**Background**

We supply flying platforms to builders of site-security systems. They add their own software and, often, an instrument of their own. Their guards need a multirotor drone that flies to an alarm at night, finds an intruder, lights him up and speaks to him. It travels in a patrol car and is made ready by one person in the dark.

**Goals**

- Carry a day camera, a thermal camera, a searchlight, a red and a blue strobe, two loudspeakers and a vision computer.
- Carry a further 2.4 kg of the builder's equipment, at a take-off mass of no more than 11 kg.
- Hover for 0.22 h (13 minutes) without that further load, drawing about 1,350 W.
- Come down under control after any one rotor stops.
- Keep the landing gear out of the cameras' view of the ground in flight.
- Give steady pictures while the rotors run.
- Pack and unpack by hand, with no tools and no loose parts.

**Constraints**

- Volume: 300 a year.
- Size: within a 1.6 m circle with rotors turning; within 600 × 600 mm and 750 mm high when packed, standing on its own gear.
- Battery: the pack that the builders already charge and stock, 22.2 V and 16 Ah, 190 × 76 × 64 mm, 1.95 kg, with two 150 A bullet plugs.
- Landing: 3 g at full take-off mass. The landing gear must not give way or shift if power fails.
- Weather: outdoor use in dew and light rain.
- Maker: a shop for plastic mouldings, small machined parts and assembly. It cannot work carbon-fibre laminate.

**Design reasoning**

**What 11 kg asks of the rotors**

Full take-off weight is 108 N. I want nearly twice that in thrust, to climb and to correct in gusts. The harder case is a stopped rotor: the rest must then carry everything and still balance pitch, roll and yaw.

A 500 W outrunner with a 381 mm propeller gives about 25 N. With six such rotors, the one opposite would have to idle, and four would be left with 27 N each, which is too much. With eight, the seven left can share the load as 19, 19, 8, 16, 8, 19 and 19 N round the ring. So there are eight, with 200 N in all.

Torque follows thrust. Full thrust takes about 0.5 N m, so hovering at 11 kg (13.5 N a rotor) takes 0.27 N m, against the motor's rating of 0.3. The rotors at 19 N need 0.38 N m, over that rating and so for a landing only; a test must show that the windings bear it that long.

**Placing eight discs**

Eight 381 mm discs touch at a radius of 498 mm. I put them at about 520 mm, where neighbours are 398 mm apart. The outer circle is then 1.42 m.

Each motor leans 3° sideways, alternately left and right, so that its thrust helps to yaw the aircraft. In hover that is 13.5 N × sin 3° × 0.52 m = 0.37 N m a rotor, more than its drag torque gives. Paired tips come about 5 mm closer for it and still pass with some 12 mm between them.

**Arms that thrust cannot fold**

Arms swept sideways round the hub can turn 112° at most, until each points at its neighbour's hinge. Their motors then still stand at a radius of 336 mm, or 670 mm across. The limit is 600. So each arm folds down, through 98°, about a level M4 screw at radius 172 mm.

This also suits the load. Thrust turns the arm upward with 25 N × 0.362 m = 9 N m and presses its socket against the hub bracket. The lock carries only the arm's own weight, three times over in a hard landing. It is a red lever that turns 90° and hooks behind a lug on the socket, with a ball detent at each end.

A folded pod hangs 28 mm above the floor, which rules out much longer arms on this landing gear. The blades fold inward along the arm.

The arm is a 25 × 1 mm tube of phenolic laminate, since carbon is closed to us. At the socket's mouth it sees 25 N × 326 mm / 435 mm³ = 19 MPa. That has still to be set against the tube's fatigue strength; stiffness is the weak point, as the check shows.

**Motor and blades**

The rotor turns on a 4 mm shaft in two 624 bearings, both in one turned aluminium base. A clip under the lower bearing takes the thrust. Slots in the bell, roofed by the blade holder, draw cooling air up through the windings.

A 12 g blade with its centre 91 mm out pulls 0.012 × 0.091 × 733² = 590 N at 7,000 rpm. Each blade therefore turns on a steel bush held at both ends, between an aluminium holder below and a moulded strap above. The screw clamps the bush, so it can be tight while the blade still folds.

**Legs that hold with the servo off**

Fixed legs would stand in the cameras' picture, so the legs swing out and up to about 87° from upright.

Standing at 11 kg, each leg turns about its pivot with 54 N × 133 mm = 7.2 N m. A servo on the pivot itself would have to hold that, and a standard one stalls at 2.5 N m. Instead the servo turns a crank, and a link drives a lever on the leg. The crank stops 6° past dead centre at both ends of its 149° stroke. With the aircraft standing or the leg raised, the load presses the crank pin into the end of a slot, and the servo can be switched off.

The link acts 47 mm from the pivot and carries 153 N standing, 460 N at 3 g. The crank has its own bronze bushes, so the servo gives torque only. The strut sees 162 N × 116 mm / 435 mm³ = 43 MPa at its socket in that landing.

Both legs try to spread. Two cross ties join the leg units 66 mm below the hub, so that the two moments cancel.

**Hub and payload frame**

Two 2 mm laminate plates 40 mm apart form the hub, with brackets and pillars between them. The depth turns an arm's 9 N m into about 215 N along each plate, or 5 MPa where holes weaken a tongue; such sheet bears at least 50.

Cameras bolted to the hub would shake with the rotors. They hang on a separate frame of two 12 mm rails, with the battery aft and the computer, cameras and lights forward. Four rubber mounts carry the frame. A bolt runs through each, so the frame stays on if the rubber tears. The rails end short of the folded arms. The loudspeakers ride on the legs, where there is room.

**Current and leads**

Hover takes 1,350 W / 22.2 V = 61 A. At full throttle eight motors take 8 × 21 = 168 A for seconds, above the plugs' continuous 150 A. The flight control must cap the total at 150 A, or a test must show that the plugs bear more. The rotors' supply has no fuse, because a blown main one would drop the aircraft; payload, legs and logic are fused. That leaves a short in one arm free to start a fire. Protection against this is missed: before release each arm must get its own fuse, which stops only that rotor if it blows. Its rating has to be worked out, so that it carries the rotor's 21 A and yet blows before the pack's own protection cuts off all eight, and so has its place on the power board. The model doesn't have these fuses. A test must show that they blow first.

Each arm's leads run inside its tube to a speed controller under the motor. They are tied at the hub, with slack for the fold.

**Making 2,400 arms a year**

Eight arms on 300 aircraft pay for moulds. Brackets, sockets, pods, levers, blades and straps are glass-filled nylon with draft, and slides form the tube seats. Leg sockets number only 600, but they join tube seat, pivot and forked lever in one piece, so they are moulded too.

Plates are routed, and tubes are sawn and, where they need holes, drilled in jigs. One jig hole sets the motor's sideways lean, so left- and right-leaning arms share every moulding but the blades. Motor bases, blade holders and crank webs are aluminium, turned or milled. Board cases, speaker clamps and the antenna bracket are printed in nylon.

**Assembly and service**

Brackets, pillars, power board, leg units and hangers go on the lower plate. Then come the arms, the upper plate with its levers, the flight controller, the finished payload frame, the battery and the propellers. A blade comes off with the strap. An arm's plugs lie between the plates, so changing a whole arm is easiest with the upper plate off.

**Check against the brief**

- Mass and payload: not shown yet. The tally just meets the limit, with nothing to spare; to be weighed. The estimate is 8.6 kg, which leaves exactly 2.4 kg. With common loudspeakers of 230 g each, a tally of pieces and wiring comes nearer 8.75 kg, and the payload would then fall to 2.25 kg. The loudspeakers therefore have neodymium magnets and may weigh 145 g each. The tally is then 8.75 kg - 2 × 0.085 kg = 8.58 kg, which leaves 20 g for all that must still be added: the arms' fuses and catch, the varnish and a lower mount for the day camera. The saving is over half of the drivers' 300 g, so it has to be weighed and the loudness tested. On the forward deck the payload sits 103 mm ahead of the centre, which asks about 1.1 N more of the foremost rotors, or 0.29 N m in all, so near the rated 0.3 that the motors' heat needs a test. Four M3 holes in the deck take it, two beside the computer and two ahead of it.
- Hover: met by calculation for a fresh, warm pack. 1,350 W × 0.22 h = 297 Wh, 84% of the pack. To be flown; with a cold or aged pack it isn't shown.
- One rotor stopped: thrust suffices, at 19 N for the busiest rotors, or 20 with the payload forward, of their 25; control is to be tested, and so are the windings, at up to 0.4 N m.
- 3 g landing: to be tested. The leg's lever is the moulding to watch, at an estimated 59 MPa.
- Gear without power: met standing and with the legs raised. With the legs down in flight, only the light return spring presses the crank onto its stop, against the leg's own weight; that is to be tested. Midway no stop holds a leg, and how to land then has to be worked out. Raising a leg takes an estimated 0.61 N m of the servo's rated 0.8. With loudspeakers of 230 g it would take 0.77, which is thin.
- View of the ground: met from about 4° below the horizon downward, missed above that. The raised loudspeakers hang to just below the day camera's height, so they edge its horizon, and the searchlight hides part of the view across the nose. To clear the loudspeakers, the day camera must hang some 20 mm lower.
- Steady pictures: to be tested.
- Size: met, 1.42 m flying; about 512 × 490 mm and 665 mm high packed.
- Packing by hand: met; nothing comes off. The folded arms hang by their own weight, with no catch to keep them from swinging in the car; one must be added. Setting up alone in the dark is still to be tried.
- Battery: fit met, strapped on its tray with matching plugs; their overload is open.
- Dew and rain: to be tested. The power, motor, leg and payload boards must be varnished, which the model doesn't show yet, and the motors are open.

The main risk is arm stiffness. At about 7 GPa the laminate lets the motor rise 8 mm at full thrust, and a pod of some 0.27 kg then swings near 18 Hz. That may disturb the flight control, so it is the first thing to test.

design.py (build123d, millimetres) builds the pieces and their assembly, and ends with product, the parts list, where each made piece names the folder of its shop programs. Its other words: bodies: what moves as one, the first standing still; joins: how the copies of a body hold; joints: a tree, each at 0 in the pose drawn; stops: copies that meet at the end of a range; loops: pins that close a linkage; followers: pushed along until they touch; springs: their two ends; order: each copy with the way it comes from, and how far; show: about six seconds of the product at work; yearly: how many are made in a year; spec: the ratings, loads, sizes and flows of such a product; drives: what moves each axis; tools: tool points with their payload; balances: it walks, flies, swims or balances; harnesses: wires and cables with their ends, holds and runs, cut to length. Part 1 of 4:

FILE: design.py
"""Guard octocopter: a folding 1045 airframe with retracting legs, searchlight, strobes, cameras and loudspeakers.

The nose points to -y, so the aircraft's left is +x. Rotor 1 is front left, the numbers run clockwise, and odd rotors turn anticlockwise.
"""

import math

from build123d import *


def sin(degrees):
    return math.sin(math.radians(degrees))


def cos(degrees):
    return math.cos(math.radians(degrees))


def tan(degrees):
    return math.tan(math.radians(degrees))


def polar(radius, degrees):
    return Vector(radius * cos(degrees), radius * sin(degrees))


def bearing(way):
    return math.degrees(math.atan2(way.Y, way.X))


def corners(x, y):
    return [(i * x, j * y) for i in (1, -1) for j in (-1, 1)]


# General
DRAFT, WALL, GLUE = 0.7, 2.2, 0.1
SHUT_OFF = 3  # draft of a face that runs on into the parting, where cavity and core shut on each other
CLEAR_M25, CLEAR_M3, CLOSE_M3, CLEAR_M4, RIVET_HOLE, CLINCH_HOLE = 2.9, 3.4, 3.1, 4.5, 3.3, 4.2  # every screw that ends in tapped metal takes threadlocker
PILOT, PILOT_DEPTH, SMALL_PILOT = 2.3, 9.5, 1.7  # for thread-forming screws 2.9 and 2.2
PLATE = 2

# Hub
ARM_COUNT, FIRST_ARM = 8, -67.5
ARM_STEP = -360 / ARM_COUNT
HUB_Z, HUB_GAP, HUB_FLAT, HUB_R, TONGUE = 414, 40, 130, 168.5, 40
HUB_UNDER, HUB_TOP = HUB_Z - PLATE, HUB_Z + HUB_GAP + PLATE
WINDOW = [(80, -21), (100, -32), (100, 32), (80, 21)]
PILLAR_R, PILLAR_D, PILLAR_TAP = 74, 5, 8
PILLARS = [polar(PILLAR_R, FIRST_ARM + ARM_STEP * k) for k in range(ARM_COUNT)] + [Vector(at) for at in corners(79, 79)]
SPARE_HOLES = [*corners(85, 85), (-10, -114), (10, -124), *((s * 108, y) for s in (1, -1) for y in (38, 59))]  # for accessories
TIE_R, TIE_HOLES = 122, [(0, -4), (0, 4)]  # for the ties round the arms' and the battery's leads
OUTLET_WINDOW, OUTLET_Y = (24, 30), -14
POWER_FLAT, POWER_HOLES, POWER_LIFT, BOARD = 52, [polar(48, FIRST_ARM + 90 * k) for k in range(4)], 5, 1.6
OUTLET_ANGLES, OUTLET_OFFSETS = [FIRST_ARM + ARM_STEP * (k + 0.5) for k in range(ARM_COUNT)], (3.5, -10)  # an arm's supply and signal sockets
BATTERY_PADS, LOOM_X = [(13, 20, 5.6), (-13, 20, 5.6)], 25
LOOM_NETS = ["+5V", "+5V", "GND", "GND", "VOLTS", *[f"M{k + 1}" for k in range(ARM_COUNT)], "GEAR"]
CONTROL_NETS = ["AUDIO", "GND", "ORDER", "REPLY"]

# Arm fold
HINGE_R, HINGE_Z, HINGE_HOLE, RISE, FOLD = 172, 5.5, 4.2, 8, 98
HINGE_OUT = HINGE_R - HUB_R
BRACKET_LONG, BRACKET_WIDE, BRACKET_GAP, BRACKET_ROOF, EAR_R = 24, 29, 21.2, 3.5, 5.4
BRACKET_BOSS, BOSS_D = [(-10, -14.5), (-10, 14.5)], 6.4
BRACKET_PILOT = (PILOT - 0.3, HUB_GAP, -0.5)  # across at its floor, length and taper
BRACKET_PEGS, PEG_D = [(-20, -12.5), (-20, 12.5)], 2.9
BRACKET_POCKET = [(-22, 3), (-15, 3), (-15, 24), (-22, 36)]
SLEEVE_D, SOCKET_LONG, KNUCKLE_R, KNUCKLE_WIDE, SOCKET_RIVET = 30, 36, 5, 20.8, 20
SOCKET_CORES, SOCKET_CORE = [(6.3, -10.8, 10.3), (6.3, 10.8, 10.3)], 3.6
LEVER_R, LEVER_WELL, LUG_R, LUG_CROWN, LUG_WIDE, LUG_HIGH = 158, 11, 15, 9, 10, 5.7  # the lug's tighter crown is the lever's lead-in
LEVER_REACH, LEVER_FIN, LEVER_HIGH, LEVER_SKIRT, LEVER_ROOF = 17.5, 8, 15, 2.8, (6.3, 8.8)
LEVER_STUB, WAVE_WASHER, LEVER_WASHER = 5.8, (6.2, 10, 0.5), (3.2, 9, 0.8)
STUB_LONG = PLATE + WAVE_WASHER[2]
LEVER_TURN, LEVER_FLOOR, STOP_PEG, STOP_SLOT, STOP_R, STOP_ANGLE = 90, 0.2, 2.8, 3.4, 7, 50  # a peg in a slot of the upper plate ends the turn both ways
PLUNGER, PLUNGER_BALL, PLUNGER_TRAVEL, DETENT_R, DETENT_HOLE = (4, 5), 3, 0.8, 8, 2.2  # the ball clicks into a hole at shut and at open
BALL_SEAT = math.sqrt(PLUNGER_BALL**2 - DETENT_HOLE**2) / 2

# Arm and pod
TUBE_D, TUBE_WALL, TUBE_UP, TUBE_START, ARM_LONG, SIDE_TILT = 25, 1, 22, 4, 362, 3
POD_D, POD_TOP, POD_BOTTOM, POD_SEAT, POD_MOUTH, POD_RIVET, POD_PASSAGE = 58, 10, -12, -32, -58, -46, (22.4, 17)
POD_BOSSES = corners(22, 22)
TUBE_LONG = ARM_LONG + POD_SEAT - TUBE_START
VENT, VENT_ANGLES = (2.4, 6), [*range(-32, 33, 8), *range(106, 123, 8), *range(-122, -105, 8)]
PAD, COVER, LAMP_X, PIPE_D = 1, 2, -21, 5
PAD_FREE, PAD_BORE, PAD_STOP = 1.2, 53.2, 5.2  # the motor plate is screwed hard onto four collars, which limit the pad's squeeze
MOTOR_SCREWS, MOTOR_SPACERS = [(12.5, 0), (-12.5, 0)], [(0, 16), (0, -16)]  # motor feet, M3 at 25 and 32
LEAD_X, LEAD_PITCH, LEAD_NOTCH, LEAD_NOTCH_X, BASE_VENTS, BASE_VENT = 18, 4, (12, 13), 21.8, corners(9, 12.5), 7
ESC_D, ESC_FLAT, ESC_DROP, THERMAL_PAD = 50, 22.8, 12, 0.5  # the leads pass the flat while the motor is lowered in
FEED_PADS = [(-17, -4.6, 2.2), (-17, -1.1, 0.8), (-17, 1.1, 0.8), (-17, 4.6, 2.2)]  # x, y and hole for each wire
PHASE_PADS = [(LEAD_X, row * LEAD_PITCH, 1.8) for row in (1, 0, -1)]
SINK, SINK_FINS, FIN, FIN_PITCH = (28, 40, 2), 6, (1.4, 6), 4.2

# Motor, heights from the underside of its base
MOTOR_D, BASE_D, BASE_FLANGE, BASE_HIGH = 47, 42, 4, 23
STATOR_D, STATOR_BORE, STATOR_Z, STATOR_HIGH, SLOTS, COIL_END = 41, 16, 7, 14, 24, 2
BEARING, SHAFT_D, SHIM = (4, 13, 5), 4, 0.5  # 624
BEARING_SEAT = BEARING[1] - 0.01
SHAFT_JOURNAL, UPPER_BEARING = SHAFT_D - 0.01, BASE_HIGH - BEARING[2]  # the shaft is k5 in the upper bearing and g6 below it
CLIP = (3.2, 7, 0.6)  # DIN 6799
RING_BORE, RING_Z, RING_TOP, MAGNETS, AIR_GAP = 44, 5.5, 23.5, 22, 0.25
BELL_WEB, BELL_TOP, BELL_HUB, FAN_BORE, FAN_SLOTS, FAN_SLOT, BELL_VENT = 25.5, 29, 20, 34, 12, 6, 6
BELL_VENTS = [polar((BELL_HUB + FAN_BORE) / 4, 60 * k) for k in range(6)]

# Propeller
PROP_D, PROP_PITCH, BLADE_PIVOT, ROOT_R, ROOT_THICK, WASHER, BLADE_FOLD = 381, 132, 21, 6, 3.6, 0.5, (-94, 99)
HOLDER_DISC, HOLDER_THICK, STRAP_R, STRAP_THICK, STRAP_BOSS = 1.2, 5.5, 10.5, 3, 29
HOLDER_SCREWS, HOLDER_EYES, EYE_D = [(0, 6.5), (0, -6.5)], [(8.5, 0), (-8.5, 0)], 8
HOLDER_TOP = BELL_TOP + HOLDER_THICK
STRAP_Z = HOLDER_TOP + ROOT_THICK + 2 * WASHER
BLADE_BUSH, BUSH_SINK, BLADE_WASHER = 5, 1, (5.2, 10, WASHER)
BUSH_LONG = BUSH_SINK + STRAP_Z - HOLDER_TOP + STRAP_THICK
# along the blade from its pivot, leading edge, trailing edge, thickness, edge land, share of the full twist
BLADE_ROWS = [(2, 5, -5, 3.3, 2.6, 0), (7, 5, -5, 3.3, 2.6, 0), (12, 5.5, -5.5, 3.3, 2.4, 0), (18, 7.5, -10, 3.3, 1.7, 0.25), (24, 10, -19, 3.2, 1.1, 0.55),
              (30, 11.5, -25, 3.1, 0.8, 0.8), (38, 12, -26, 3, 0.8, 0.95)]
BLADE_TAPER = (46, 12, -25, 2.85, 0.85, 1), (PROP_D / 2 - BLADE_PIVOT - 0.3, 6, -7.5, 1.6, 1, 1)  # the tip's corners stay inside the disc
BLADE_ROWS += [tuple(a + (b - a) * k / 15 for a, b in zip(*BLADE_TAPER)) for k in range(16)]
CAMBER, EDGE_BULGE, BLADE_EYE = 0.03, 0.25, BLADE_BUSH + 0.15
PROP_ANGLES = [-77, 43, 51, 106, 36, 20, -131, -32]

# Retracts; the linkage is laid out from the leg's pivot, outward and up
SKID_X, SKID_D, SKID_SPAN, DAMPER_D, DAMPER_LONG, DAMPER_END = 242, 16, 460, 28, 32, 6
SKID_LONG, DAMPER_BORE = SKID_SPAN - 2 * DAMPER_END, SKID_D - 0.8
LEG_LONG, LEG_LEAN = 334, 23.5
PIVOT_X, PIVOT_Z = SKID_X - LEG_LONG * sin(LEG_LEAN), DAMPER_D / 2 + LEG_LONG * cos(LEG_LEAN)
CHEEK, CHEEK_GAP, CHEEK_TOP = 2, 30.6, HUB_UNDER - PIVOT_Z
HEAD_X, HEAD, HEAD_SCREW, HEAD_EYE = -20, (50, 10), 19, 18
HEAD_BOLTS = corners(12.5, 9)
CHEEK_LINE = [(-10, -10), (10, -10), (39, 13), (53, 31), (53, 60), (18, 64), (HEAD_X + HEAD[0] / 2, CHEEK_TOP - 0.3), (HEAD_X - HEAD[0] / 2, CHEEK_TOP - 0.3), (-45, 66), (-12, 12)]
CHEEK_WINDOW = [(-33, 73), (-11, 36), (-11, 73)]
SERVO_AT, SERVO, SERVO_MID, SERVO_TAB, SERVO_TOP = Vector(13, 44), (40, 20, 38), 10, 3, 8.8
SERVO_TABS, TAB_HOLES = [(SERVO_MID + 24, 0), (SERVO_MID - 24, 0)], [(0, -5), (0, 5)]  # standard servo, 48 x 10
SERVO_HOLES = [(x, y) for x, _ in SERVO_TABS for _, y in TAB_HOLES]
SERVO_CAP, CAP_SCREWS = 6, corners(17, 7)
SERVO_WASHER = 3.2, 7, 0.5  # keeps the screw's end inside the crank plate, clear of the crank
SPLINE, SPLINE_LONG = (5.9, 5.4, 25), 5  # 25T servo spline
CRANK, CRANK_THICK, CRANK_END, JOURNAL, CRANK_PIN = 23.5, 4.4, 6, (10, 12, 5), (6, 20)
CRANK_PLATE, CRANK_PLATE_X, PIN_SLOT, SPACER_BAR = (66, 20, JOURNAL[2]), 5, 7, (6, 17, 4)
LINK_THICK, LINK_BUSH, FORK_GAP, FORK_WIDE, FORK_END, FORK_PIN = 3, 8, 3.4, 11, 5.5, (5, 10)
JOURNAL_D, JOURNAL_SEAT, CRANK_EYE, LINK_BORE, FORK_EYE, FORK_HOLE = 9.96, 11.98, 5.97, 6.1, 4.97, 5.1  # running and press fits
LEG_LUG, FORK_INNER, FORK_OUTER = Vector(16, 48), [(9, 25), (-6, 12), (-13, -7)], [(13, -7), (14.5, 8), (21, 26)]  # in the leg's frame
FORK_KNEE = 20  # radius in the lever's inside bend
LUG_AT = LEG_LUG.rotate(Axis.Z, LEG_LEAN)
OVER_CENTRE = 6  # past dead centre at both ends: crank and link lie folded with the leg down and stretched with it up
CRANK_ANGLE = bearing(SERVO_AT - LUG_AT) + OVER_CENTRE
PIN_AT = SERVO_AT + polar(CRANK, CRANK_ANGLE)
LINK, LINK_ANGLE = (LUG_AT - PIN_AT).length, bearing(LUG_AT - PIN_AT)
STRETCHED = bearing(-SERVO_AT) - math.degrees(math.acos((SERVO_AT.length**2 + (CRANK + LINK) ** 2 - LEG_LUG.length**2) / (2 * SERVO_AT.length * (CRANK + LINK))))
STROKE = round(CRANK_ANGLE - STRETCHED + OVER_CENTRE)
POST_AT, POST_GROOVE = Vector(35.5, 18.5), (3.6, 1.3)
CROSS_TIE_AT, CROSS_TIE_WIDE = Vector(-12, 26), 12
STRUT_TOP, LEG_SOCKET, STRUT_SCREW, PIVOT_BOSS, PIVOT_HOLE = 8, 44, 35, 11, 4.1
SEAT_CORE = (14, 1.3, 30)  # across, depth and taper of the coring under the pivot
STRUT_LONG = LEG_LONG - STRUT_TOP - 10
COLLAR_AT, COLLAR_WIDE, COLLAR_SCREW, COLLAR_EAR, SPLIT = 130, 8, 18.5, 3, 0.6
TEE_HIGH, TEE_WIDE, TEE_WEB, TEE_PEG, TEE_SCREWS = 44, 54, 3.5, 4, [(14, 19), (14, -19)]
STRUT_PEG, STRUT_PEG_UP = 5, 32  # keeps the skid square
TEE_SEAT = [(0, 0), (SKID_D / 2 - 1.5, 0), (TUBE_D / 2, 9.8), (TUBE_D / 2, TEE_HIGH + 1), (0, TEE_HIGH + 1)]
HOOK_AT = Vector(COLLAR_SCREW, -COLLAR_AT).rotate(Axis.Z, LEG_LEAN)
SPRING_D, SPRING_WIRE, SPRING_COIL = 7, 0.8, (11, 63)

# Loudspeakers, from the leg's pivot along the leg and inward
SPEAKER_D, SPEAKER_FRONT, SPEAKER_BACK, SPEAKER_IN, SPEAKER_AT, SPEAKER_SLANT, SPEAKER_TILT = 106, 16, 46, 77, 234, 10, 16
CLAMP_D, CLAMP_TOP, CLAMP_LONG, CLAMP_SCREW, CLAMP_EARS = 32, 207, 36, (20, -216), 9

# Payload frame
RAIL_D, RAIL_X, RAIL_Z, RAIL_PAST, BAR_SHORT, CORNER_D = 12, 77.5, 322, 9, 8.5, 15.8
BAR_Y, SADDLE_YS = 150, (73, 131)
SHELF_Z, RAIL_LONG = RAIL_Z + RAIL_D / 2, 2 * (BAR_Y + RAIL_PAST)
SADDLE_SCREWS, SADDLE_WIDE, SADDLE_GAP, SADDLE_FOOT = [(-9.5, 0), (9.5, 0)], 8, 0.4, 8.4
HANGER_Y, HANGER_THICK, HANGER_SCREWS, BRACE_DROP, BRACE_SEAT = 56, 8, (-3, 21), 20, -10
MOUNT_X, MOUNT_D, MOUNT_HIGH, CUSHION, HANGER_FOOT = 27, 18, 12, 5, 13.5
MOUNT_NECK, MOUNT_SLEEVE, MOUNT_WASHER = 9, 6, (4.3, MOUNT_D, 1)
RUBBER_HIGH = MOUNT_HIGH - MOUNT_WASHER[2]
HANGER_HIGH = HUB_UNDER - SHELF_Z - PLATE - MOUNT_HIGH
HANGER_LINE = [(-7, 0), (-10, -12), (-10, -31), (-4, -47), (22, -HANGER_HIGH), (32, -HANGER_HIGH), (46, -47), (46, -14), (25, -11), (25, 0)]
HANGER_POCKETS = [[(-6.5, -12.5), (-6.5, -32), (-2, -43), (19, -43), (19, -12.5)], [(21.5, -13), (21.5, -43), (43.5, -43), (43.5, -16)], [(1, -2.5), (1, -10.5), (17, -10.5), (17, -2.5)]]
HANGER_WINDOW = [(-0.5, -45.5), (22.5, -66), (22.5, HANGER_FOOT - HANGER_HIGH), (31.5, HANGER_FOOT - HANGER_HIGH), (31.5, -64.5), (43, -45.5)]
ACCESSORY, ACCESSORY_AT, MODULE_TIE, MODULE_TIE_X = (44, 35), (24, -28.2), (3.6, 1), 28.5
BATTERY, BATTERY_Y, PLUG_X, PLUG_Z, PLUG_LONG = (190, 76, 64), 106, 16, 34, 30
BULLET, BULLET_SLEEVE, BULLET_LONG = 7, 10, 11  # AS150 contacts
SHELF_WIDE, SHELF_SPAN, SHELF_TONGUE, TRAY_END, DECK_END = 186, (67, 137), 110, 157, 180
STRAP_X, WEBBING, BATTERY_PAD = 36, (20, 1.5), (124, 68, 5)
COMPUTER, COMPUTER_Y, COMPUTER_HOLES = (87, 58, 36), -103, corners(34, 24)
PAYLOAD_HOLES = [(s * x, y) for s in (1, -1) for x, y in ((67, -90), (45, -138))]  # for the builder's equipment
PAYLOAD_BOARD, PAYLOAD_DROP = (80, 60), 12
SHEET, BEND_R = 2, 2
LAMP_D, LAMP_DEEP, LAMP_DIP, LAMP_DROP, LAMP_BEND_Y, LAMP_FLANGE, LAMP_NECK = 100, 44, 16, 116, -163, 16, 110
LAMP_SCREWS, LAMP_BOLTS, LAMP_BOLT_OUT, GROMMET_HOLE = corners(11, 11), (-45, -15, 15, 45), 9, 8
LAMP_LEDS = [Vector(0, 0), *(polar(31, 45 * k) for k in range(8))]
STROBE, STROBE_AT, STROBE_ROLL, STROBE_SCREWS, STROBE_PITCH = (68, 32, 10), (71, 54), 12, [(-22, 0), (22, 0)], 20
CAMERA_Y, CAMERA_WEB, CAMERA_DROP, CAMERA_FLANGES, CAMERA_WIDE = -90, 46, 79, (18, 56), 38
CAMERA_BOLTS, CAMERA_SCREWS = [(11, -14), (11, 14)], [(0, -6), (0, 6)]
DRIVER_HOLE, DRIVER_NOTCH = 6, (10, 19)  # the way down to the cameras' screws
DAY_X, BALL_AT, BALL_D, YAW_CAN = 63, (12, 0, -53), 50, (36, 30)
YAW_BASE, BALL_FLAT, SEAM = 10, 20, 0.3
NIGHT_X, NIGHT_YOKE, NIGHT, NIGHT_AXIS = -88, (44, 24, 44), (32, 28, 28), 30
PAN, TILT = (-170, 170), (-20, 90)  # tilt is counted down from level

# Avionics
FLIGHT_BOARD, FLIGHT_HOLES, FLIGHT_Y, FOAM = (46, 66), corners(19, 29), -8, 2
FLIGHT_PORTS = [(1, 6, 24), (1, -16, 10), (-1, 14, 14), (-1, -10, 11)]  # side, place along it, width
GEAR_BOARD, GEAR_HOLES, GEAR_CASE_AT = (60, 24), [(-14, -8), (24, 8)], (-41, 67)
GEAR_PORTS = [(1, -4, 11), (-1, 0, 22)]
CASE_RIM, CASE_WALL, CASE_POST, CASE_HIGH, CASE_SINK, CASE_HOLE = 2.5, 1.6, 5, 16.5, 3, 2.4
MAST_Y, MAST_D, MAST_LONG, PUCK_D, PUCK_HIGH = 56, 4, 166, 46, 14
FOOT_D, FOOT_FLANGE, FOOT_HIGH, FOOT_SEAT, FOOT_SCREWS = 30, 2.5, 30, 14, corners(8, 8)
FOOT_NOTCH, FOOT_NOTCHES = 12, [polar(14, 90 * k) for k in range(4)]
SEAT_D, SEAT_DEEP, SEAT_HIGH = 24, 9, 12
WHIP_LONG, WHIP_LEAN, WHIP_BOLTS, WHIP_PLATE, WHIP_LIFT = 204, 7, [(12, -9), (12, 9)], 5, 6
SMA_HOLE, SMA_PANEL, SMA_NUT = 6.5, 2.5, 8  # SMA bulkhead
RADIO, RECEIVER, POD_PLATE_AT = (48, 14, 32), (40, 12, 28), (21, -29)

# Sockets of bought units: kind, mouth, way out, row of pins
SOCKETS = {"USB-A": (12.6, 5.2, 12.5), "USB-C": (9, 3.2, 7), "JST XH 2": (7.6, 6, 5.5), "JST GH 3": (5.3, 4.4, 3.5), "JST GH 4": (6.5, 4.4, 3.5), "U.FL": (2, 2, 1)}
COMPUTER_PORTS = {name: (kind, (x, side * COMPUTER[1] / 2, z), (0, side, 0), (1, 0, 0)) for name, kind, x, z, side in (
    ("supply", "JST XH 2", -6, 7, 1), ("control", "JST GH 4", -20, 7, 1), ("link", "JST GH 4", -20, 16, -1), ("day", "USB-A", 32, 18, 1), ("radio", "USB-A", 10, 18, 1), ("night", "USB-A", -33, 18, 1))}
RADIO_PORTS = {"data": ("USB-C", (RADIO[0] / 2, -8, -8), (1, 0, 0), (0, 0, 1)), "aerial": ("U.FL", (-RADIO[0] / 2, -7, 4), (-1, 0, 0), (0, 1, 0))}
RECEIVER_PORTS = {"bus": ("JST GH 3", (RECEIVER[0] / 2, -7, 4), (1, 0, 0), (0, 0, 1))}

UP = (Align.CENTER, Align.CENTER, Align.MIN)
DOWN = (Align.CENTER, Align.CENTER, Align.MAX)
CUT, KEEP = Mode.SUBTRACT, Mode.INTERSECT


# Features that many pieces share


def outline(points, plane=Plane.XY, radius=0):
    """A sketch of a polygon, its corners rounded."""
    with BuildSketch(plane) as shape:
        Polygon(*points, align=None)
        if radius:
            fillet(shape.vertices(), radius)
    return shape.sketch


def prism(points, plane, amount, radius=0, **how):
    extrude(outline(points, plane, radius), amount, dir=plane.z_dir, **how)


def turned(points, at=(0, 0, 0), along=(0, 0, 1), mode=Mode.ADD):
    """Revolves a half section of (radius, height) about an axis."""
    frame = Plane(at, z_dir=along)
    revolve(outline(points, Plane(at, frame.x_dir, -frame.y_dir)), Axis(at, along), mode=mode)


def pin(at, along, d, long, taper=0, mode=Mode.ADD):
    """A round boss or hole that starts at a point and narrows by its taper."""
    turned([(0, 0), (d / 2, 0), (d / 2 - long * tan(taper), long), (0, long)], at, along, mode)


def bore(at, along, d, deep, taper=0):
    pin(at, along, d, deep, taper, CUT)


def holes(places, d):
    with Locations(*places):
        Hole(d / 2)


def wire_holes(pads):
    for x, y, d in pads:
        holes([(x, y)], d)


def sockets(ports):
    """The mouths of a bought unit's sockets."""
    for kind, at, out, row in ports.values():
        with Locations(Plane(at, row, out)):
            Box(*SOCKETS[kind], align=DOWN, mode=CUT)


def spindle(at, d, below, above, mode=Mode.ADD):
    """An upright round that has draft both ways from the parting: fullest there if added, tightest if cut."""
    slope = tan(DRAFT) * (1 if mode == CUT else -1)
    turned([(0, below), (d / 2 - below * slope, below), (d / 2, 0), (d / 2 + above * slope, above), (0, above)], (*at, 0), mode=mode)


def slab(size, radius, z, high, at=(0, 0), **how):
    with BuildSketch(Plane((*at, z))) as plan:
        RectangleRounded(size[0], size[1], radius)
    extrude(plan.sketch, high, **how)


def lobes(centre_r, end_r, reach, angles, plane=Plane.XY):
    """A sketch of a round with tapering arms that end in smaller rounds."""
    lean = math.degrees(math.acos((centre_r - end_r) / reach))
    with BuildSketch(plane) as shape:
        Circle(centre_r)
        for angle in angles:
            end = polar(reach, angle)
            with Locations(end):
                Circle(end_r)
            Polygon(polar(centre_r, angle - lean), end + polar(end_r, angle - lean), end + polar(end_r, angle + lean), polar(centre_r, angle + lean), align=None)
    return shape.sketch


def stop_slot(radius, start, sweep, wide, pin_d):
    """A sketch of an arc slot whose ends stop a pin after that sweep, while its flanks stay clear."""
    short = math.copysign(math.degrees((wide - pin_d) / 2 / radius), sweep)
    with BuildSketch() as shape:
        with BuildLine(mode=Mode.PRIVATE):
            arc = CenterArc((0, 0), radius, start + short, sweep - 2 * short)
        SlotArc(arc, wide)
    return shape.sketch


def pod_outline():
    with BuildSketch() as shape:
        Circle(POD_D / 2)
        with Locations(*POD_BOSSES):
            Circle(BOSS_D / 2 + 0.6)
        fillet([v for v in shape.vertices() if abs(Vector(v).length - POD_D / 2) < 0.01 and abs(v.Y) > 1], 3)
    return shape.sketch


def hub_outline():
    with BuildSketch() as shape:
        RegularPolygon(HUB_FLAT, ARM_COUNT, major_radius=False, rotation=FIRST_ARM)
        with PolarLocations(HUB_R, ARM_COUNT, FIRST_ARM):
            Rectangle(HUB_R / 2, TONGUE, align=(Align.MAX, Align.CENTER))
        fillet([v for v in shape.vertices() if Vector(v).length < HUB_R], 10)
        fillet([v for v in shape.vertices() if Vector(v).length > HUB_R], 3)
    return shape.sketch


def round_hub(radius, places):
    """The given places, counted from that radius, at each of the eight arms."""
    return [Vector(radius + x, y).rotate(Axis.Z, FIRST_ARM + ARM_STEP * k) for k in range(ARM_COUNT) for x, y in places]


def spline_teeth():
    tip, root, teeth = SPLINE
    return [polar((root if k % 2 else tip) / 2, 180 * k / teeth) for k in range(2 * teeth)]


def make_ring(bore_d, outside, high):
    with BuildPart() as ring:
        Cylinder(outside / 2, high, align=UP)
        Hole(bore_d / 2)
    return ring.part


def make_bush(bore_d, outside, long):
    with BuildPart() as bush:
        Cylinder(outside / 2, long, align=UP)
        chamfer(bush.edges().sort_by(Axis.Z)[-1], 0.3)
        Hole(bore_d / 2)
    return bush.part


def make_board(size, places, hole):
    with BuildPart() as board:
        slab(size, 2, 0, BOARD)
        holes(places, hole)
    return board.part


# Hub


def make_lower_plate():
    with BuildPart() as plate:
        extrude(hub_outline(), PLATE)
        slab(OUTLET_WINDOW, 4, 0, PLATE, (0, OUTLET_Y), mode=CUT)
        holes(round_hub(HUB_R, BRACKET_BOSS) + PILLARS + POWER_HOLES, CLEAR_M3)
        holes(round_hub(HUB_R, BRACKET_PEGS) + round_hub(TIE_R, TIE_HOLES) + [(s * PLUG_X + y, TIE_R) for s in (1, -1) for _, y in TIE_HOLES] + SPARE_HOLES, 3)
        holes(round_hub(LEVER_R, [(0, 0)]), 6)  # the driver's way to the lever's screw
        holes([(s * (PIVOT_X + HEAD_X) + x, y) for s in (1, -1) for x, y in HEAD_BOLTS], CLEAR_M3)
        holes([at for x in HANGER_SCREWS for at in corners(RAIL_X + x, HANGER_Y)], CLEAR_M3)
    return plate.part


def make_upper_plate():
    with BuildPart() as plate:
        extrude(hub_outline(), PLATE)
        for k in range(1, ARM_COUNT):
            prism(WINDOW, Plane.XY.rotated((0, 0, ARM_STEP * k - 90)), PLATE, 6, mode=CUT)
        holes(round_hub(HUB_R, BRACKET_BOSS) + PILLARS, CLEAR_M3)
        holes(round_hub(LEVER_R, [(0, 0)]), 6)
        holes(round_hub(LEVER_R, [tuple(polar(DETENT_R, 180 + turn))[:2] for turn in (0, LEVER_TURN)]), DETENT_HOLE)
        slot = stop_slot(STOP_R, STOP_ANGLE, LEVER_TURN, STOP_SLOT, STOP_PEG)
        with BuildSketch(), PolarLocations(LEVER_R, ARM_COUNT, FIRST_ARM):
            add(slot)
        extrude(amount=PLATE, mode=CUT)
        holes(SPARE_HOLES, 3)
        holes([(x, MAST_Y + y) for x, y in FOOT_SCREWS] + [(x - HUB_FLAT, y) for x, y in WHIP_BOLTS], CLEAR_M3)
        holes([(-HUB_FLAT, 0)], 13)
    return plate.part


def make_pillar(long):
    with BuildPart() as pillar:
        Cylinder(PILLAR_D / 2, long, align=UP)
        chamfer(pillar.edges().filter_by(GeomType.CIRCLE), 0.2)
        for z, way in ((0, 1), (long, -1)):
            bore((0, 0, z), (0, 0, way), 3, PILLAR_TAP)
            bore((0, 0, z), (0, 0, way), 2.5, PILLAR_TAP + 1.5)
    return pillar.part


def make_hub_pillar():
    return make_pillar(HUB_GAP)


def make_power_board():
    with BuildPart() as board:
        with BuildSketch():
            RegularPolygon(POWER_FLAT, ARM_COUNT, major_radius=False, rotation=FIRST_ARM)
        extrude(amount=BOARD)
        holes(POWER_HOLES, 3.2)
        wire_holes(BATTERY_PADS)
    return board.part


def make_hinge_bracket():
    """An arch between the hub plates; its front, at x = 0, is the arm's upper stop."""
    parting, front, slope = BRACKET_BOSS[0][0], HINGE_OUT + EAR_R + 1, tan(DRAFT)
    stations = (-BRACKET_LONG - 1, parting, front)
    with BuildPart() as bracket:
        with BuildSketch(Plane.XZ):
            Rectangle(BRACKET_LONG, HUB_GAP, align=(Align.MAX, Align.MIN))
            with Locations((HINGE_OUT, HINGE_Z)):
                Circle(EAR_R)
            hinge = Vector(HINGE_OUT, HINGE_Z)
            Polygon((0, 0), hinge + polar(EAR_R, -88), hinge + polar(EAR_R, 88), (0, 2 * HINGE_Z), align=None)
        extrude(amount=BRACKET_WIDE, both=True)
        flank = [(x, BRACKET_WIDE / 2 + (HINGE_OUT - parting - abs(x - parting)) * slope) for x in stations]
        prism([(x, -y) for x, y in flank] + flank[::-1], Plane.XY, HUB_GAP, mode=KEEP)
        for x in stations:
            with BuildSketch(Plane.YZ.offset(x)):
                ease = abs(x - parting) * slope
                Rectangle(BRACKET_GAP - 0.2 + 2 * ease, 2 * (HUB_GAP - BRACKET_ROOF + ease))
        loft(ruled=True, mode=CUT)
        for (x, y), peg in zip(BRACKET_BOSS, BRACKET_PEGS):
            pin((x, y, 0), (0, 0, 1), BOSS_D, HUB_GAP)
            bore((x, y, HUB_GAP / 2 - 1), (0, 0, -1), *BRACKET_PILOT)
            bore((x, y, HUB_GAP / 2 + 1), (0, 0, 1), *BRACKET_PILOT)
            pin((*peg, 0), (0, 0, -1), PEG_D, PLATE - 0.2, 2)
        holes([(LEVER_R - HUB_R, 0)], LEVER_WELL)
        for pocket in bracket_pockets():
            add(pocket, mode=CUT)
        bore((HINGE_OUT, -BRACKET_WIDE, HINGE_Z), (0, 1, 0), HINGE_HOLE, 2 * BRACKET_WIDE)
    return bracket.part


def bracket_pockets():
    with BuildPart() as pocket:
        prism(BRACKET_POCKET, Plane.XZ.offset(BRACKET_WIDE / 2 - 1.3), BRACKET_WIDE, 1)
    return pocket.part, pocket.part.mirror(Plane.XZ)


def make_lock_lever():
    """Turns on its stub in the upper plate, its screw tight on the stub's end; the skirt at +x hooks behind the socket's lug, and the tail holds the ball plunger."""
    under, over = LEVER_ROOF
    with BuildPart() as lever:
        with BuildSketch(Plane.XY.offset(LEVER_SKIRT)):
            Polygon((-LEVER_REACH, -3), (LEVER_REACH, -9.5), (LEVER_REACH, 9.5), (-LEVER_REACH, 3), align=None)
            Circle(LEVER_REACH - 0.1, mode=KEEP)
        extrude(amount=over - LEVER_SKIRT, taper=1)
        with BuildSketch(Plane.XY.offset(over)):
            SlotOverall(2 * LEVER_REACH - 1.5, LEVER_FIN - 1)
        extrude(amount=LEVER_HIGH - over, taper=1)
        fillet(lever.edges().group_by(Axis.Z)[-1], 0.6)
        bore((0, 0, under), (0, 0, -1), 2 * LUG_R, under, -SHUT_OFF)
        pin((0, 0, 0), (0, 0, 1), LEVER_FIN, under, -1)
        pin((0, 0, 0), (0, 0, -1), LEVER_STUB, STUB_LONG)
        peg = polar(STOP_R, STOP_ANGLE)
        for tip in (peg, polar(DETENT_R, 180)):
            with BuildSketch(Plane.XY.offset(LEVER_FLOOR)):
                SlotCenterPoint(tip / 2, tip, STOP_PEG + 0.2)
            extrude(amount=under - LEVER_FLOOR, taper=-DRAFT)
        pin(peg + (0, 0, LEVER_FLOOR), (0, 0, -1), STOP_PEG, PLATE)
        pin((-DETENT_R, 0, LEVER_FLOOR), (0, 0, 1), BOSS_D, under - LEVER_FLOOR, -DRAFT)
        bore((-DETENT_R, 0, LEVER_FLOOR), (0, 0, 1), PLUNGER[0] - 0.04, PLUNGER[1])
        for x, floor in ((-10.8, over), (-3.6, over + 0.5), (3.6, over + 0.5), (10.8, over)):
            slab((5.6, 3.6), 1.2, floor, LEVER_HIGH, (x, 0), taper=-1, mode=CUT)
        bore((0, 0, -STUB_LONG), (0, 0, 1), PILOT, PILOT_DEPTH, 0.5)
    return lever.part


def make_plunger():
    with BuildPart() as plunger:
        Cylinder(PLUNGER[0] / 2, PLUNGER[1], align=UP)
        chamfer(plunger.edges().sort_by(Axis.Z)[-1], 0.3)
        bore((0, 0, 0), (0, 0, 1), PLUNGER_BALL + 0.05, BALL_SEAT - LEVER_FLOOR + PLUNGER_BALL / 2 + PLUNGER_TRAVEL)
    return plunger.part


def make_plunger_ball():
    with BuildPart() as ball:
        Sphere(PLUNGER_BALL / 2)
    return ball.part


# Arm


def socket_pockets():
    """The coring under the socket's sleeve, which also parts the knuckle into three leaves."""
    with BuildPart() as pockets:
        for s in (1, -1):
            plan = [(-8, 2.1), (8.5, 2.1), (10.5, 1.1), (33.5, 1.1), (33.5, 12.7), (8.5, 12.7), (8.5, 6.1), (-8, 6.1)]
            prism([(x, s * y) for x, y in plan][::s], Plane.XY.offset(-KNUCKLE_R - 1), TUBE_UP, 1, taper=DRAFT)
        pin((-2 * KNUCKLE_R, 0, TUBE_UP), (1, 0, 0), SLEEVE_D, 2 * SOCKET_LONG, mode=CUT)
    return pockets.part


def socket_moulding():
    """The hinge is the y axis and the tube runs along x. The heel behind the knuckle meets the lower plate when the arm hangs."""
    level = Plane.XY.rotated((0, RISE, 0))
    lug_top = HUB_GAP + PLATE - HINGE_Z + LUG_HIGH
    with BuildPart() as socket:
        side = [(0, -HINGE_OUT), (10, -HINGE_OUT), (SOCKET_LONG, 5), (SOCKET_LONG, 2 * TUBE_UP), (-3.4, 2 * TUBE_UP), (-3.4, 6)]
        prism(side, Plane.XZ, SLEEVE_D / 2 + 1, both=True, taper=DRAFT)
        for s in (1, -1):
            pin((0, 0, 0), (0, s, 0), 2 * KNUCKLE_R, SLEEVE_D / 2, DRAFT)
        with BuildSketch(Plane.YZ):
            with Locations((0, TUBE_UP)):
                Circle(SLEEVE_D / 2)
                Rectangle(SLEEVE_D, 2 * TUBE_UP, align=(Align.CENTER, Align.MAX))
        extrude(amount=2 * SOCKET_LONG, both=True, mode=KEEP)
        with BuildPart():
            pin(level.from_local_coords((LEVER_R + LUG_R - LUG_CROWN - HINGE_R, 0, lug_top - 7.5)), level.z_dir, 2 * LUG_CROWN, 9)
            crown = [(-LUG_WIDE / 2, 0), (LUG_WIDE / 2, 0), (LUG_WIDE / 2, lug_top - 0.3), (0, lug_top), (-LUG_WIDE / 2, lug_top - 0.3)]
            prism(crown, Plane(level.from_local_coords((-HINGE_OUT - 1, 0, 0)), (0, 1, 0), level.x_dir), LUG_R, mode=KEEP)
        with Locations(level.location * Pos(-HINGE_OUT, 0, HINGE_OUT)):
            Box(SOCKET_LONG, 2 * SLEEVE_D, 3 * TUBE_UP, align=(Align.MAX, Align.CENTER, Align.MIN), mode=CUT)
        for s in (1, -1):
            with BuildSketch(Plane((0, s * KNUCKLE_WIDE / 2, 0), -level.x_dir, (0, s, 0))):
                with Locations((EAR_R, -s * EAR_R)):
                    RectangleRounded(4 * EAR_R + 1, 4 * EAR_R + 1, EAR_R + 0.5)
            extrude(amount=SLEEVE_D / 2, taper=-1, mode=CUT)
        bore((TUBE_START, 0, TUBE_UP), (1, 0, 0), TUBE_D + GLUE, SOCKET_LONG, -0.5)
        bore((TUBE_START, 0, TUBE_UP), (-1, 0, 0), TUBE_D - 2 * TUBE_WALL, 2 * KNUCKLE_R, 1)
        add(socket_pockets(), mode=CUT)
        for at in SOCKET_CORES:
            bore(at, (-1, 0, 0), SOCKET_CORE, 12, -1)
    return socket.part


def make_arm_socket():
    with BuildPart() as socket:
        add(socket_moulding())
        bore((0, -SLEEVE_D, 0), (0, 1, 0), HINGE_HOLE, 2 * SLEEVE_D)
        bore((SOCKET_RIVET, -SLEEVE_D, TUBE_UP), (0, 1, 0), RIVET_HOLE, 2 * SLEEVE_D)
    return socket.part


def make_arm_tube(hand):
    """The pod's rivet hole sets the motor's sideways tilt: hand is 1 for an anticlockwise rotor, -1 for a clockwise one."""
    with BuildPart() as tube:
        pin((0, 0, 0), (1, 0, 0), TUBE_D, TUBE_LONG)
        bore((0, 0, 0), (1, 0, 0), TUBE_D - 2 * TUBE_WALL, TUBE_LONG)
        bore((SOCKET_RIVET - TUBE_START, -TUBE_D, 0), (0, 1, 0), RIVET_HOLE, 2 * TUBE_D)
        bore((TUBE_LONG + POD_RIVET - POD_SEAT, 0, 0), (0, -sin(hand * SIDE_TILT), cos(SIDE_TILT)), RIVET_HOLE, TUBE_D)
    return tube.part


def pod_passage():
    """The leads' way from the tube's seat into the pod."""
    with BuildPart() as passage:
        with BuildSketch(Plane.YZ.offset(POD_SEAT)), Locations((0, -1)):
            SlotOverall(*POD_PASSAGE)
        extrude(amount=10, taper=1)
    return passage.part


def make_motor_pod():
    neck = -POD_D / 2 - 1
    with BuildPart() as pod:
        pin((POD_MOUTH - 1, 0, 0), (1, 0, 0), SLEEVE_D, -POD_MOUTH)
        end = [(POD_MOUTH + 0.3, 16), (POD_MOUTH, 0), (POD_MOUTH + 0.3, -16), (neck - 0.5, -16), (neck, POD_BOTTOM), (0, POD_BOTTOM), (0, POD_TOP), (neck, POD_TOP), (neck - 0.5, 16)]
        prism(end, Plane.XZ, SLEEVE_D, both=True, mode=KEEP)
        prism([(POD_MOUTH + 2, -15.5), (-20, -20), (-20, 20), (POD_MOUTH + 2, 15.5)], Plane.XY, WALL / 2, both=True, taper=2)
        spindle((0, 0), POD_D, POD_BOTTOM, POD_TOP)
        for at in POD_BOSSES:
            spindle(at, BOSS_D + 0.4, POD_BOTTOM, POD_TOP)
            pin((*at, POD_TOP), (0, 0, 1), PAD_STOP, PAD, DRAFT)
        spindle((0, 0), POD_D - 2 * WALL - 0.2, POD_BOTTOM, POD_TOP, CUT)
        for angle in VENT_ANGLES:
            wide, high = VENT
            slot = [(-wide / 2 - 0.1, 0), (wide / 2 + 0.1, 0), (wide / 2 - 0.1, high), (-wide / 2 + 0.1, high)]
            prism(slot, Plane((0, 0, POD_BOTTOM), polar(1, angle + 90), polar(1, angle)), POD_D / 2 + 1, mode=CUT)
        for at in POD_BOSSES:
            spindle(at, PILOT - 0.15, POD_BOTTOM, POD_TOP + PAD, CUT)
        bore((POD_SEAT, 0, 0), (-1, 0, 0), TUBE_D + GLUE, POD_D, -0.5)
        add(pod_passage(), mode=CUT)
        bore((POD_RIVET, 0, 0), (0, 0, 1), RIVET_HOLE, SLEEVE_D)
    return pod.part


def make_pod_cover():
    with BuildPart() as cover:
        extrude(pod_outline(), COVER)
        rim = POD_D / 2 - WALL - 0.2
        turned([(rim - 1.3, COVER), (rim, COVER), (rim - 0.3, COVER + 0.7), (rim - 1.2, COVER + 0.7)])
        holes(POD_BOSSES, CLEAR_M3)
        holes([(LAMP_X, 0)], PIPE_D)
        with BuildSketch():
            with GridLocations(0, FIN_PITCH, 1, SINK_FINS - 1):
                SlotOverall(SINK[0] - 4, 2)  # air slots under the heat sink
        extrude(amount=COVER, mode=CUT)
    return cover.part


def make_light_pipe():
    with BuildPart() as pipe:
        Cylinder(4.5, 3, align=DOWN)
        fillet(pipe.edges().sort_by(Axis.Z)[0], 2.5)
        Cylinder((PIPE_D - GLUE) / 2, 9, align=UP)
    return pipe.part


def make_motor_pad():
    with BuildPart() as pad:
        extrude(pod_outline(), PAD_FREE)
        Hole(PAD_BORE / 2)
        holes(POD_BOSSES, PAD_STOP)
    return pad.part


def make_motor_plate():
    with BuildPart() as plate:
        extrude(pod_outline(), PLATE)
        Hole(5)
        holes(POD_BOSSES + MOTOR_SCREWS + MOTOR_SPACERS, CLEAR_M3)
        holes(BASE_VENTS, BASE_VENT)
        slab((4.5, 14), 2, 0, PLATE, (LEAD_X + 0.3, 0), mode=CUT)
    return plate.part


def make_speed_controller():
    with BuildPart() as board:
        Cylinder(ESC_D / 2, BOARD, rotation=(0, 0, 180), align=UP)
        with Locations((-ESC_FLAT, 0)):
            Box(ESC_D, ESC_D, BOARD, align=(Align.MAX, Align.CENTER, Align.MIN), mode=CUT)
        holes(MOTOR_SPACERS, 3.2)
        wire_holes(FEED_PADS + PHASE_PADS)
    return board.part


def make_thermal_pad():
    with BuildPart() as pad:
        slab((SINK[0], SINK[1] + 2), 3, 0, THERMAL_PAD)
        holes(MOTOR_SPACERS, CLEAR_M3)
    return pad.part


def sink_section():
    """Across the heat sink's extrusion: the back lies on z = 0 and the fins hang from it."""
    (_, wide, back), (thick, high) = SINK, FIN
    fins = [(k - (SINK_FINS - 1) / 2) * FIN_PITCH for k in range(SINK_FINS)]
    comb = [p for y in fins for p in ((y - thick / 2, -back), (y - thick / 2, -back - high), (y + thick / 2, -back - high), (y + thick / 2, -back))]
    return [(wide / 2, 0), (-wide / 2, 0), (-wide / 2, -back), *comb, (wide / 2, -back)]


def make_heat_sink():
    with BuildPart() as sink:
        prism(sink_section(), Plane.YZ, SINK[0] / 2, both=True)
        holes(MOTOR_SPACERS, CLEAR_M3)
    return sink.part


# Motor


def make_motor_base():
    seat, wide, tube = BEARING_SEAT / 2, BEARING[2], STATOR_BORE / 2 - 0.02
    with BuildPart() as base:
        turned([(seat + 0.3, 0), (BASE_D / 2, 0), (BASE_D / 2, BASE_FLANGE), (tube + 1.5, BASE_FLANGE), (tube + 1.5, STATOR_Z), (tube, STATOR_Z), (tube, BASE_HIGH - 0.3), (tube - 0.3, BASE_HIGH),
                (seat + 0.3, BASE_HIGH), (seat, BASE_HIGH - 0.3), (seat, BASE_HIGH - wide), (seat - 1, BASE_HIGH - wide), (seat - 1, wide), (seat, wide), (seat, 0.3)])
        holes(MOTOR_SCREWS + MOTOR_SPACERS, 3)
        holes(BASE_VENTS, BASE_VENT)
        slab(LEAD_NOTCH, 2, 0, BASE_FLANGE, (LEAD_NOTCH_X, 0), mode=CUT)
    return base.part


def make_stator():
    with BuildPart() as stator:
        with BuildSketch():
            Circle(STATOR_D / 2)
            Circle(STATOR_BORE / 2, mode=CUT)
            with PolarLocations(0, SLOTS, 180 / SLOTS):
                Polygon((12, -0.7), (19.3, -1.7), (19.6, -0.6), (21, -0.6), (21, 0.6), (19.6, 0.6), (19.3, 1.7), (12, 0.7), align=None, mode=CUT)
        extrude(amount=STATOR_HIGH)
    return stator.part


def make_winding():
    with BuildPart() as winding:
        with BuildSketch():
            with PolarLocations(0, SLOTS, 180 / SLOTS):
                Polygon((12.5, -0.6), (19, -1.5), (19, 1.5), (12.5, 0.6), align=None)
        extrude(amount=STATOR_HIGH)
        with BuildSketch(Plane.XY.offset(-COIL_END), Plane.XY.offset(STATOR_HIGH)):
            Circle(19.2)
            Circle(12, mode=CUT)
            with PolarLocations(19.2, SLOTS, 180 / SLOTS):
                Rectangle(11, 0.5, mode=CUT)
        extrude(amount=COIL_END)
    return winding.part


def make_flux_ring():
    """The iron behind the magnets: its wall carries half of each pole's flux to either neighbour."""
    return make_ring(RING_BORE, MOTOR_D, RING_TOP - RING_Z)


def make_magnet_set():
    with BuildPart() as magnets:  # single arcs, spaced by a comb at one end and pushed up against the bell's spigot
        add(make_ring(STATOR_D + 2 * AIR_GAP, RING_BORE - 0.05, STATOR_HIGH))
        with Locations((0, 0, 1)), PolarLocations(RING_BORE / 2, MAGNETS):
            Box(4, 1.2, STATOR_HIGH, align=UP, mode=CUT)
    return magnets.part

def make_motor_bell():
    """The slots in its rim, roofed by the blade holder, draw air up through the windings. With ring, magnets and shaft it is balanced to G2.5."""
    spigot, low = RING_BORE / 2 - 0.02, STATOR_Z + STATOR_HIGH
    with BuildPart() as bell:
        turned([(0, RING_TOP), (spigot - 1.2, RING_TOP), (spigot - 1.2, low), (spigot - 0.3, low), (spigot, low + 0.3), (spigot, RING_TOP), (MOTOR_D / 2, RING_TOP), (MOTOR_D / 2, BELL_TOP), (0, BELL_TOP)])
        with BuildSketch(Plane.XY.offset(BELL_WEB)):
            Circle(FAN_BORE / 2)
            with PolarLocations((FAN_BORE + MOTOR_D) / 4, FAN_SLOTS):
                Rectangle(MOTOR_D - FAN_BORE, FAN_SLOT)
            Circle(BELL_HUB / 2, mode=CUT)
        extrude(amount=BELL_TOP - BELL_WEB, mode=CUT)
        holes(BELL_VENTS, BELL_VENT)
        holes(HOLDER_SCREWS, 3)
        Hole((SHAFT_D - 0.03) / 2)
        bore((0, 0, RING_TOP), (0, 0, 1), SHAFT_D + 0.6, 1, 45)
    return bell.part


def make_motor_shaft():
    """Full size where it is pressed into the bell and the upper bearing; the lower bearing slides on."""
    r, seat, groove, wide, top = SHAFT_JOURNAL / 2, SHAFT_D / 2, CLIP[0] / 2, CLIP[2] + 0.1, HOLDER_TOP - 1
    with BuildPart() as shaft:
        turned([(0, -2.5), (r - 0.3, -2.5), (r, -2.2), (r, -wide), (groove, -wide), (groove, 0), (r, 0), (r, UPPER_BEARING), (seat, UPPER_BEARING), (seat, top - 0.3), (seat - 0.3, top), (0, top)])
    return shaft.part


# Propeller


def make_blade_holder():
    with BuildPart() as holder:
        with BuildSketch() as disc:
            Circle(MOTOR_D / 2)
            with Locations((BLADE_PIVOT, 0), (-BLADE_PIVOT, 0)):
                Circle(ROOT_R)
            fillet([v for v in disc.vertices() if abs(v.Y) > 1], 3.5)
        extrude(amount=HOLDER_DISC)
        extrude(lobes(STRAP_R, ROOT_R, BLADE_PIVOT, (0, 180)), HOLDER_THICK)
        Hole((SHAFT_D + 0.1) / 2)
        holes(HOLDER_SCREWS, CLEAR_M3)
        holes(HOLDER_EYES, EYE_D)
        holes([(BLADE_PIVOT, 0), (-BLADE_PIVOT, 0)], 3)
        for x in (BLADE_PIVOT, -BLADE_PIVOT):
            bore((x, 0, HOLDER_THICK), (0, 0, -1), BLADE_BUSH, BUSH_SINK)
    return holder.part


def make_blade_strap():
    """Its boss stands on the holder between the blade roots. A folded blade meets it one way and the holder the other."""
    with BuildPart() as strap:
        extrude(lobes(STRAP_R, ROOT_R, BLADE_PIVOT, (0, 180)), STRAP_THICK, taper=2)
        with BuildSketch(-Plane.XY):
            add(lobes(STRAP_R, ROOT_R, BLADE_PIVOT, (0, 180)))
            Rectangle(STRAP_BOSS, 3 * STRAP_R, mode=KEEP)
        extrude(amount=STRAP_Z - HOLDER_TOP, taper=DRAFT)
        for at, d in zip([*HOLDER_EYES, (0, 0)], (EYE_D, EYE_D, 5)):
            spindle(at, d, HOLDER_TOP - STRAP_Z, STRAP_THICK, CUT)
        for at in corners(5.2, 6.2):
            bore((*at, HOLDER_TOP - STRAP_Z), (0, 0, 1), 3.2, STRAP_Z - HOLDER_TOP - 0.1, 1)
        holes(HOLDER_SCREWS, CLEAR_M3)
        holes([(BLADE_PIVOT, 0), (-BLADE_PIVOT, 0)], BLADE_BUSH + 0.05)
    return strap.part


def make_blade_bush():
    """The blade's pivot: sunk in the holder, propped by the strap, and clamped by its screw, which so never pinches the blade."""
    return make_bush(CLOSE_M3, BLADE_BUSH - 0.04, BUSH_LONG)


def blade_line(row, hand):
    """Leading edge, crown of the camber line and trailing edge of one blade section."""
    x, lead, trail, _, _, twist = row
    slope = twist * PROP_PITCH / (2 * math.pi * (x + BLADE_PIVOT))
    nose, tail = Vector(x, hand * lead, lead * slope), Vector(x, hand * trail, trail * slope)
    return nose, (nose + tail) / 2 + (0, 0, twist * CAMBER * (lead - trail)), tail


def make_blade(hand):
    sections = []
    for row in BLADE_ROWS:
        (nose, crown, tail), half, land, bulge = blade_line(row, hand), Vector(0, 0, row[3] / 2), Vector(0, 0, row[4] / 2), Vector(0, hand * EDGE_BULGE, 0)
        with BuildLine() as aerofoil:
            ThreePointArc(nose + land, crown + half, tail + land)
            ThreePointArc(tail + land, tail - bulge, tail - land)
            ThreePointArc(tail - land, crown - half, nose - land)
            ThreePointArc(nose - land, nose + bulge, nose + land)
        sections.append(Face(aerofoil.wire()))
    with BuildPart() as blade:
        loft(sections)
        spindle((0, 0), 2 * ROOT_R, -ROOT_THICK / 2, ROOT_THICK / 2)
        Hole(BLADE_EYE / 2)
    return blade.part


# Landing gear


def cheek_screws():
    return [(HEAD_X + s * HEAD_SCREW, CHEEK_TOP - HEAD[1] / 2) for s in (1, -1)] + [(POST_AT.X, POST_AT.Y)]


def make_retract_cheek():
    with BuildPart() as cheek:
        prism(CHEEK_LINE, Plane.XY, CHEEK, 5)
        prism(CHEEK_WINDOW, Plane.XY, CHEEK, 3, mode=CUT)
        slab((SERVO[0] + 0.6, SERVO[1] + 0.6), 1, 0, CHEEK, (SERVO_AT.X + SERVO_MID, SERVO_AT.Y), mode=CUT)
        holes(cheek_screws() + [SERVO_AT + at for at in SERVO_HOLES], CLEAR_M3)
        holes([CROSS_TIE_AT], CLINCH_HOLE)
        Hole(4.03 / 2)
    return cheek.part


def make_retract_head():
    with BuildPart() as head:
        Box(HEAD[0], CHEEK_GAP, HEAD[1], align=DOWN)
        Hole(HEAD_EYE / 2)
        holes(HEAD_BOLTS, 3)
        for x, y in corners(HEAD_SCREW, CHEEK_GAP / 2):
            bore((x, y, -HEAD[1] / 2), (0, -y, 0), 3, PILLAR_TAP)
            bore((x, y, -HEAD[1] / 2), (0, -y, 0), 2.5, PILLAR_TAP + 1.5)
    return head.part


def make_spring_post():
    """Spaces the cheeks, clear of crank and link; the spring's eye lies in its groove."""
    root, wide = POST_GROOVE
    with BuildPart() as post:
        add(make_pillar(CHEEK_GAP))
        turned([(root / 2, -wide / 2), (PILLAR_D, -wide / 2), (PILLAR_D, wide / 2), (root / 2, wide / 2)], (0, 0, CHEEK_GAP / 2), mode=CUT)
    return post.part


def make_cross_tie():
    """Ties the two retracts together, so that the legs' spreading moments cancel and stay out of the lower plate."""
    half = PIVOT_X + CROSS_TIE_AT.X
    with BuildPart() as cross_tie:
        with BuildSketch():
            SlotCenterToCenter(2 * half, CROSS_TIE_WIDE)
        extrude(amount=PLATE)
        holes([(half, 0), (-half, 0)], CLOSE_M3)
    return cross_tie.part


def make_servo_case():
    """Its tabs lie on the rear cheek, and its top looks through it."""
    bottom = SERVO_TOP - SERVO[2]
    with BuildPart() as case:
        slab(SERVO, 1.5, bottom, SERVO[2], (SERVO_MID, 0))
        slab((55, SERVO[1] - 2), 2, 0, SERVO_TAB, (SERVO_MID, 0))
        for z, wide in [*((-z, 1) for z in range(4, 22, 2)), (bottom + SERVO_CAP, SEAM)]:
            with BuildSketch(Plane((SERVO_MID, 0, z))):
                Rectangle(*grown(SERVO, 1))
                RectangleRounded(*grown(SERVO, -0.6), 1, mode=CUT)
            extrude(amount=wide, mode=CUT)
        with BuildSketch(Plane((SERVO_MID, 0, bottom))), Locations(*CAP_SCREWS):
            Circle(2.2)
            Circle(1.8, mode=CUT)
            Rectangle(2.2, 0.5)
            Rectangle(0.5, 2.2)
        extrude(amount=1, mode=CUT)
        holes(SERVO_HOLES, CLEAR_M3)
        bore((0, 0, 0), (0, 0, 1), 6.05, SERVO_TOP)
    return case.part


def make_servo_output():
    with BuildPart() as output:
        prism(spline_teeth(), Plane.XY, SERVO_TOP + SPLINE_LONG)
        Cylinder(3, SERVO_TOP, align=UP)
    return output.part


def make_spacer_bar():
    with BuildPart() as bar:
        Box(*SPACER_BAR, align=DOWN)
        holes(TAB_HOLES, CLEAR_M3)
    return bar.part


def make_crank_plate():
    """Carries one journal of the crank. The ends of its slot stop the crank pin past either dead centre."""
    with BuildPart() as plate:
        slab(CRANK_PLATE, 1, 0, CRANK_PLATE[2], (CRANK_PLATE_X, 0))
        extrude(stop_slot(CRANK, CRANK_ANGLE, -STROKE, PIN_SLOT, CRANK_PIN[0]), CRANK_PLATE[2], both=True, mode=CUT)
        holes(SERVO_HOLES, 3)
        Hole(JOURNAL_SEAT / 2)
    return plate.part


def crank_web():
    return lobes(CRANK_END + 0.5, CRANK_END, CRANK, [0])


def make_crank():
    """One of two like webs, pressed onto the pin on a mandrel through both journals. The servo's spline floats in the rear one and gives torque only."""
    top = CRANK_THICK + JOURNAL[2]
    with BuildPart() as crank:
        extrude(crank_web(), CRANK_THICK)
        Cylinder(JOURNAL_D / 2, top, align=UP)
        chamfer(crank.edges().sort_by(Axis.Z)[-1], 0.3)
        prism(spline_teeth(), Plane.XY, top, mode=CUT)
        holes([(CRANK, 0)], CRANK_EYE)
    return crank.part


def make_link():
    with BuildPart() as link:
        extrude(lobes(CRANK_END, FORK_END - 0.5, LINK, [0]), LINK_THICK)
        Hole(LINK_BUSH / 2)
        holes([(LINK, 0)], FORK_EYE)
    return link.part


def make_link_bush():
    return make_bush(LINK_BORE, LINK_BUSH + 0.03, LINK_THICK)


def fork_gap():
    """The link's room between the two ribs of the leg's lever, open toward +x."""
    flank = [(x, FORK_GAP / 2 + (x - LEG_LUG.X + FORK_END) * tan(DRAFT)) for x in (-SLEEVE_D / 2, 3 * SLEEVE_D)]
    with BuildPart() as gap:
        prism([(x, -y) for x, y in flank] + flank[::-1], Plane.XY, 2 * LEG_SOCKET, both=True)
        prism([(4.2, -5.2), (3 * SLEEVE_D, -6.5), (3 * SLEEVE_D, LEG_LUG.Y + 10), (-4, LEG_LUG.Y + 8), (-4, 5), (4.2, 4)], Plane.XZ, FORK_WIDE, both=True, mode=KEEP)
    return gap.part


def leg_moulding():
    """The pivot is the y axis and the strut hangs along -z. Above the pivot it runs on as the forked lever for the link."""
    side = [*FORK_OUTER, LEG_LUG + polar(FORK_END, -1), LEG_LUG + polar(FORK_END, 176), *FORK_INNER]
    with BuildPart() as socket:
        with BuildSketch(Plane.XZ) as lever:
            with BuildLine():
                Polyline(*side[4:], *side[:4])
                ThreePointArc(side[3], LEG_LUG + (0, FORK_END), side[4])
            make_face()
            fillet(lever.vertices().sort_by_distance(FORK_INNER[0])[0], FORK_KNEE)
        extrude(lever.sketch, FORK_WIDE / 2, dir=(0, -1, 0), taper=DRAFT)
        prism([(-10, -4.5), (-4.5, -4.5), (-4.5, 5.5), (-6.2, 5.5)], Plane.XZ.offset(WALL / 2), FORK_WIDE / 2, taper=-1, mode=CUT)
        for z, boss in ((0, PIVOT_BOSS), (-STRUT_SCREW, 8)):
            pin((0, 0, z), (0, -1, 0), boss, SLEEVE_D / 2, DRAFT)
        bore((0, 0, 0), (0, -1, 0), PIVOT_HOLE - 0.5, SLEEVE_D / 2, -DRAFT)
        mirror(about=Plane.XZ)
        with BuildPart():
            pin((0, 0, 0), (0, 0, -1), SLEEVE_D - 0.2, LEG_SOCKET)
            prism([(-16, -LEG_SOCKET), (16, -LEG_SOCKET), (16, 3 - STRUT_TOP), (0, 3.5 - STRUT_TOP), (-16, 3 - STRUT_TOP)], Plane.YZ, SLEEVE_D, both=True, mode=KEEP)
        add(fork_gap(), mode=CUT)
        bore((0, -SLEEVE_D / 2, -STRUT_SCREW), (0, 1, 0), CLEAR_M3, SLEEVE_D)
        bore((0, 0, -STRUT_TOP), (0, 0, -1), TUBE_D + GLUE, LEG_SOCKET, -0.5)
        bore((0, 0, -STRUT_TOP), (0, 0, 1), *SEAT_CORE)
    return socket.part


def make_leg_socket():
    with BuildPart() as socket:
        add(leg_moulding())
        bore((0, -SLEEVE_D / 2, 0), (0, 1, 0), PIVOT_HOLE, SLEEVE_D)
        bore((LEG_LUG.X, -FORK_WIDE, LEG_LUG.Y), (0, 1, 0), FORK_HOLE, 2 * FORK_WIDE)
    return socket.part


def make_tube(d, long):
    return make_ring(d - 2 * TUBE_WALL, d, long)
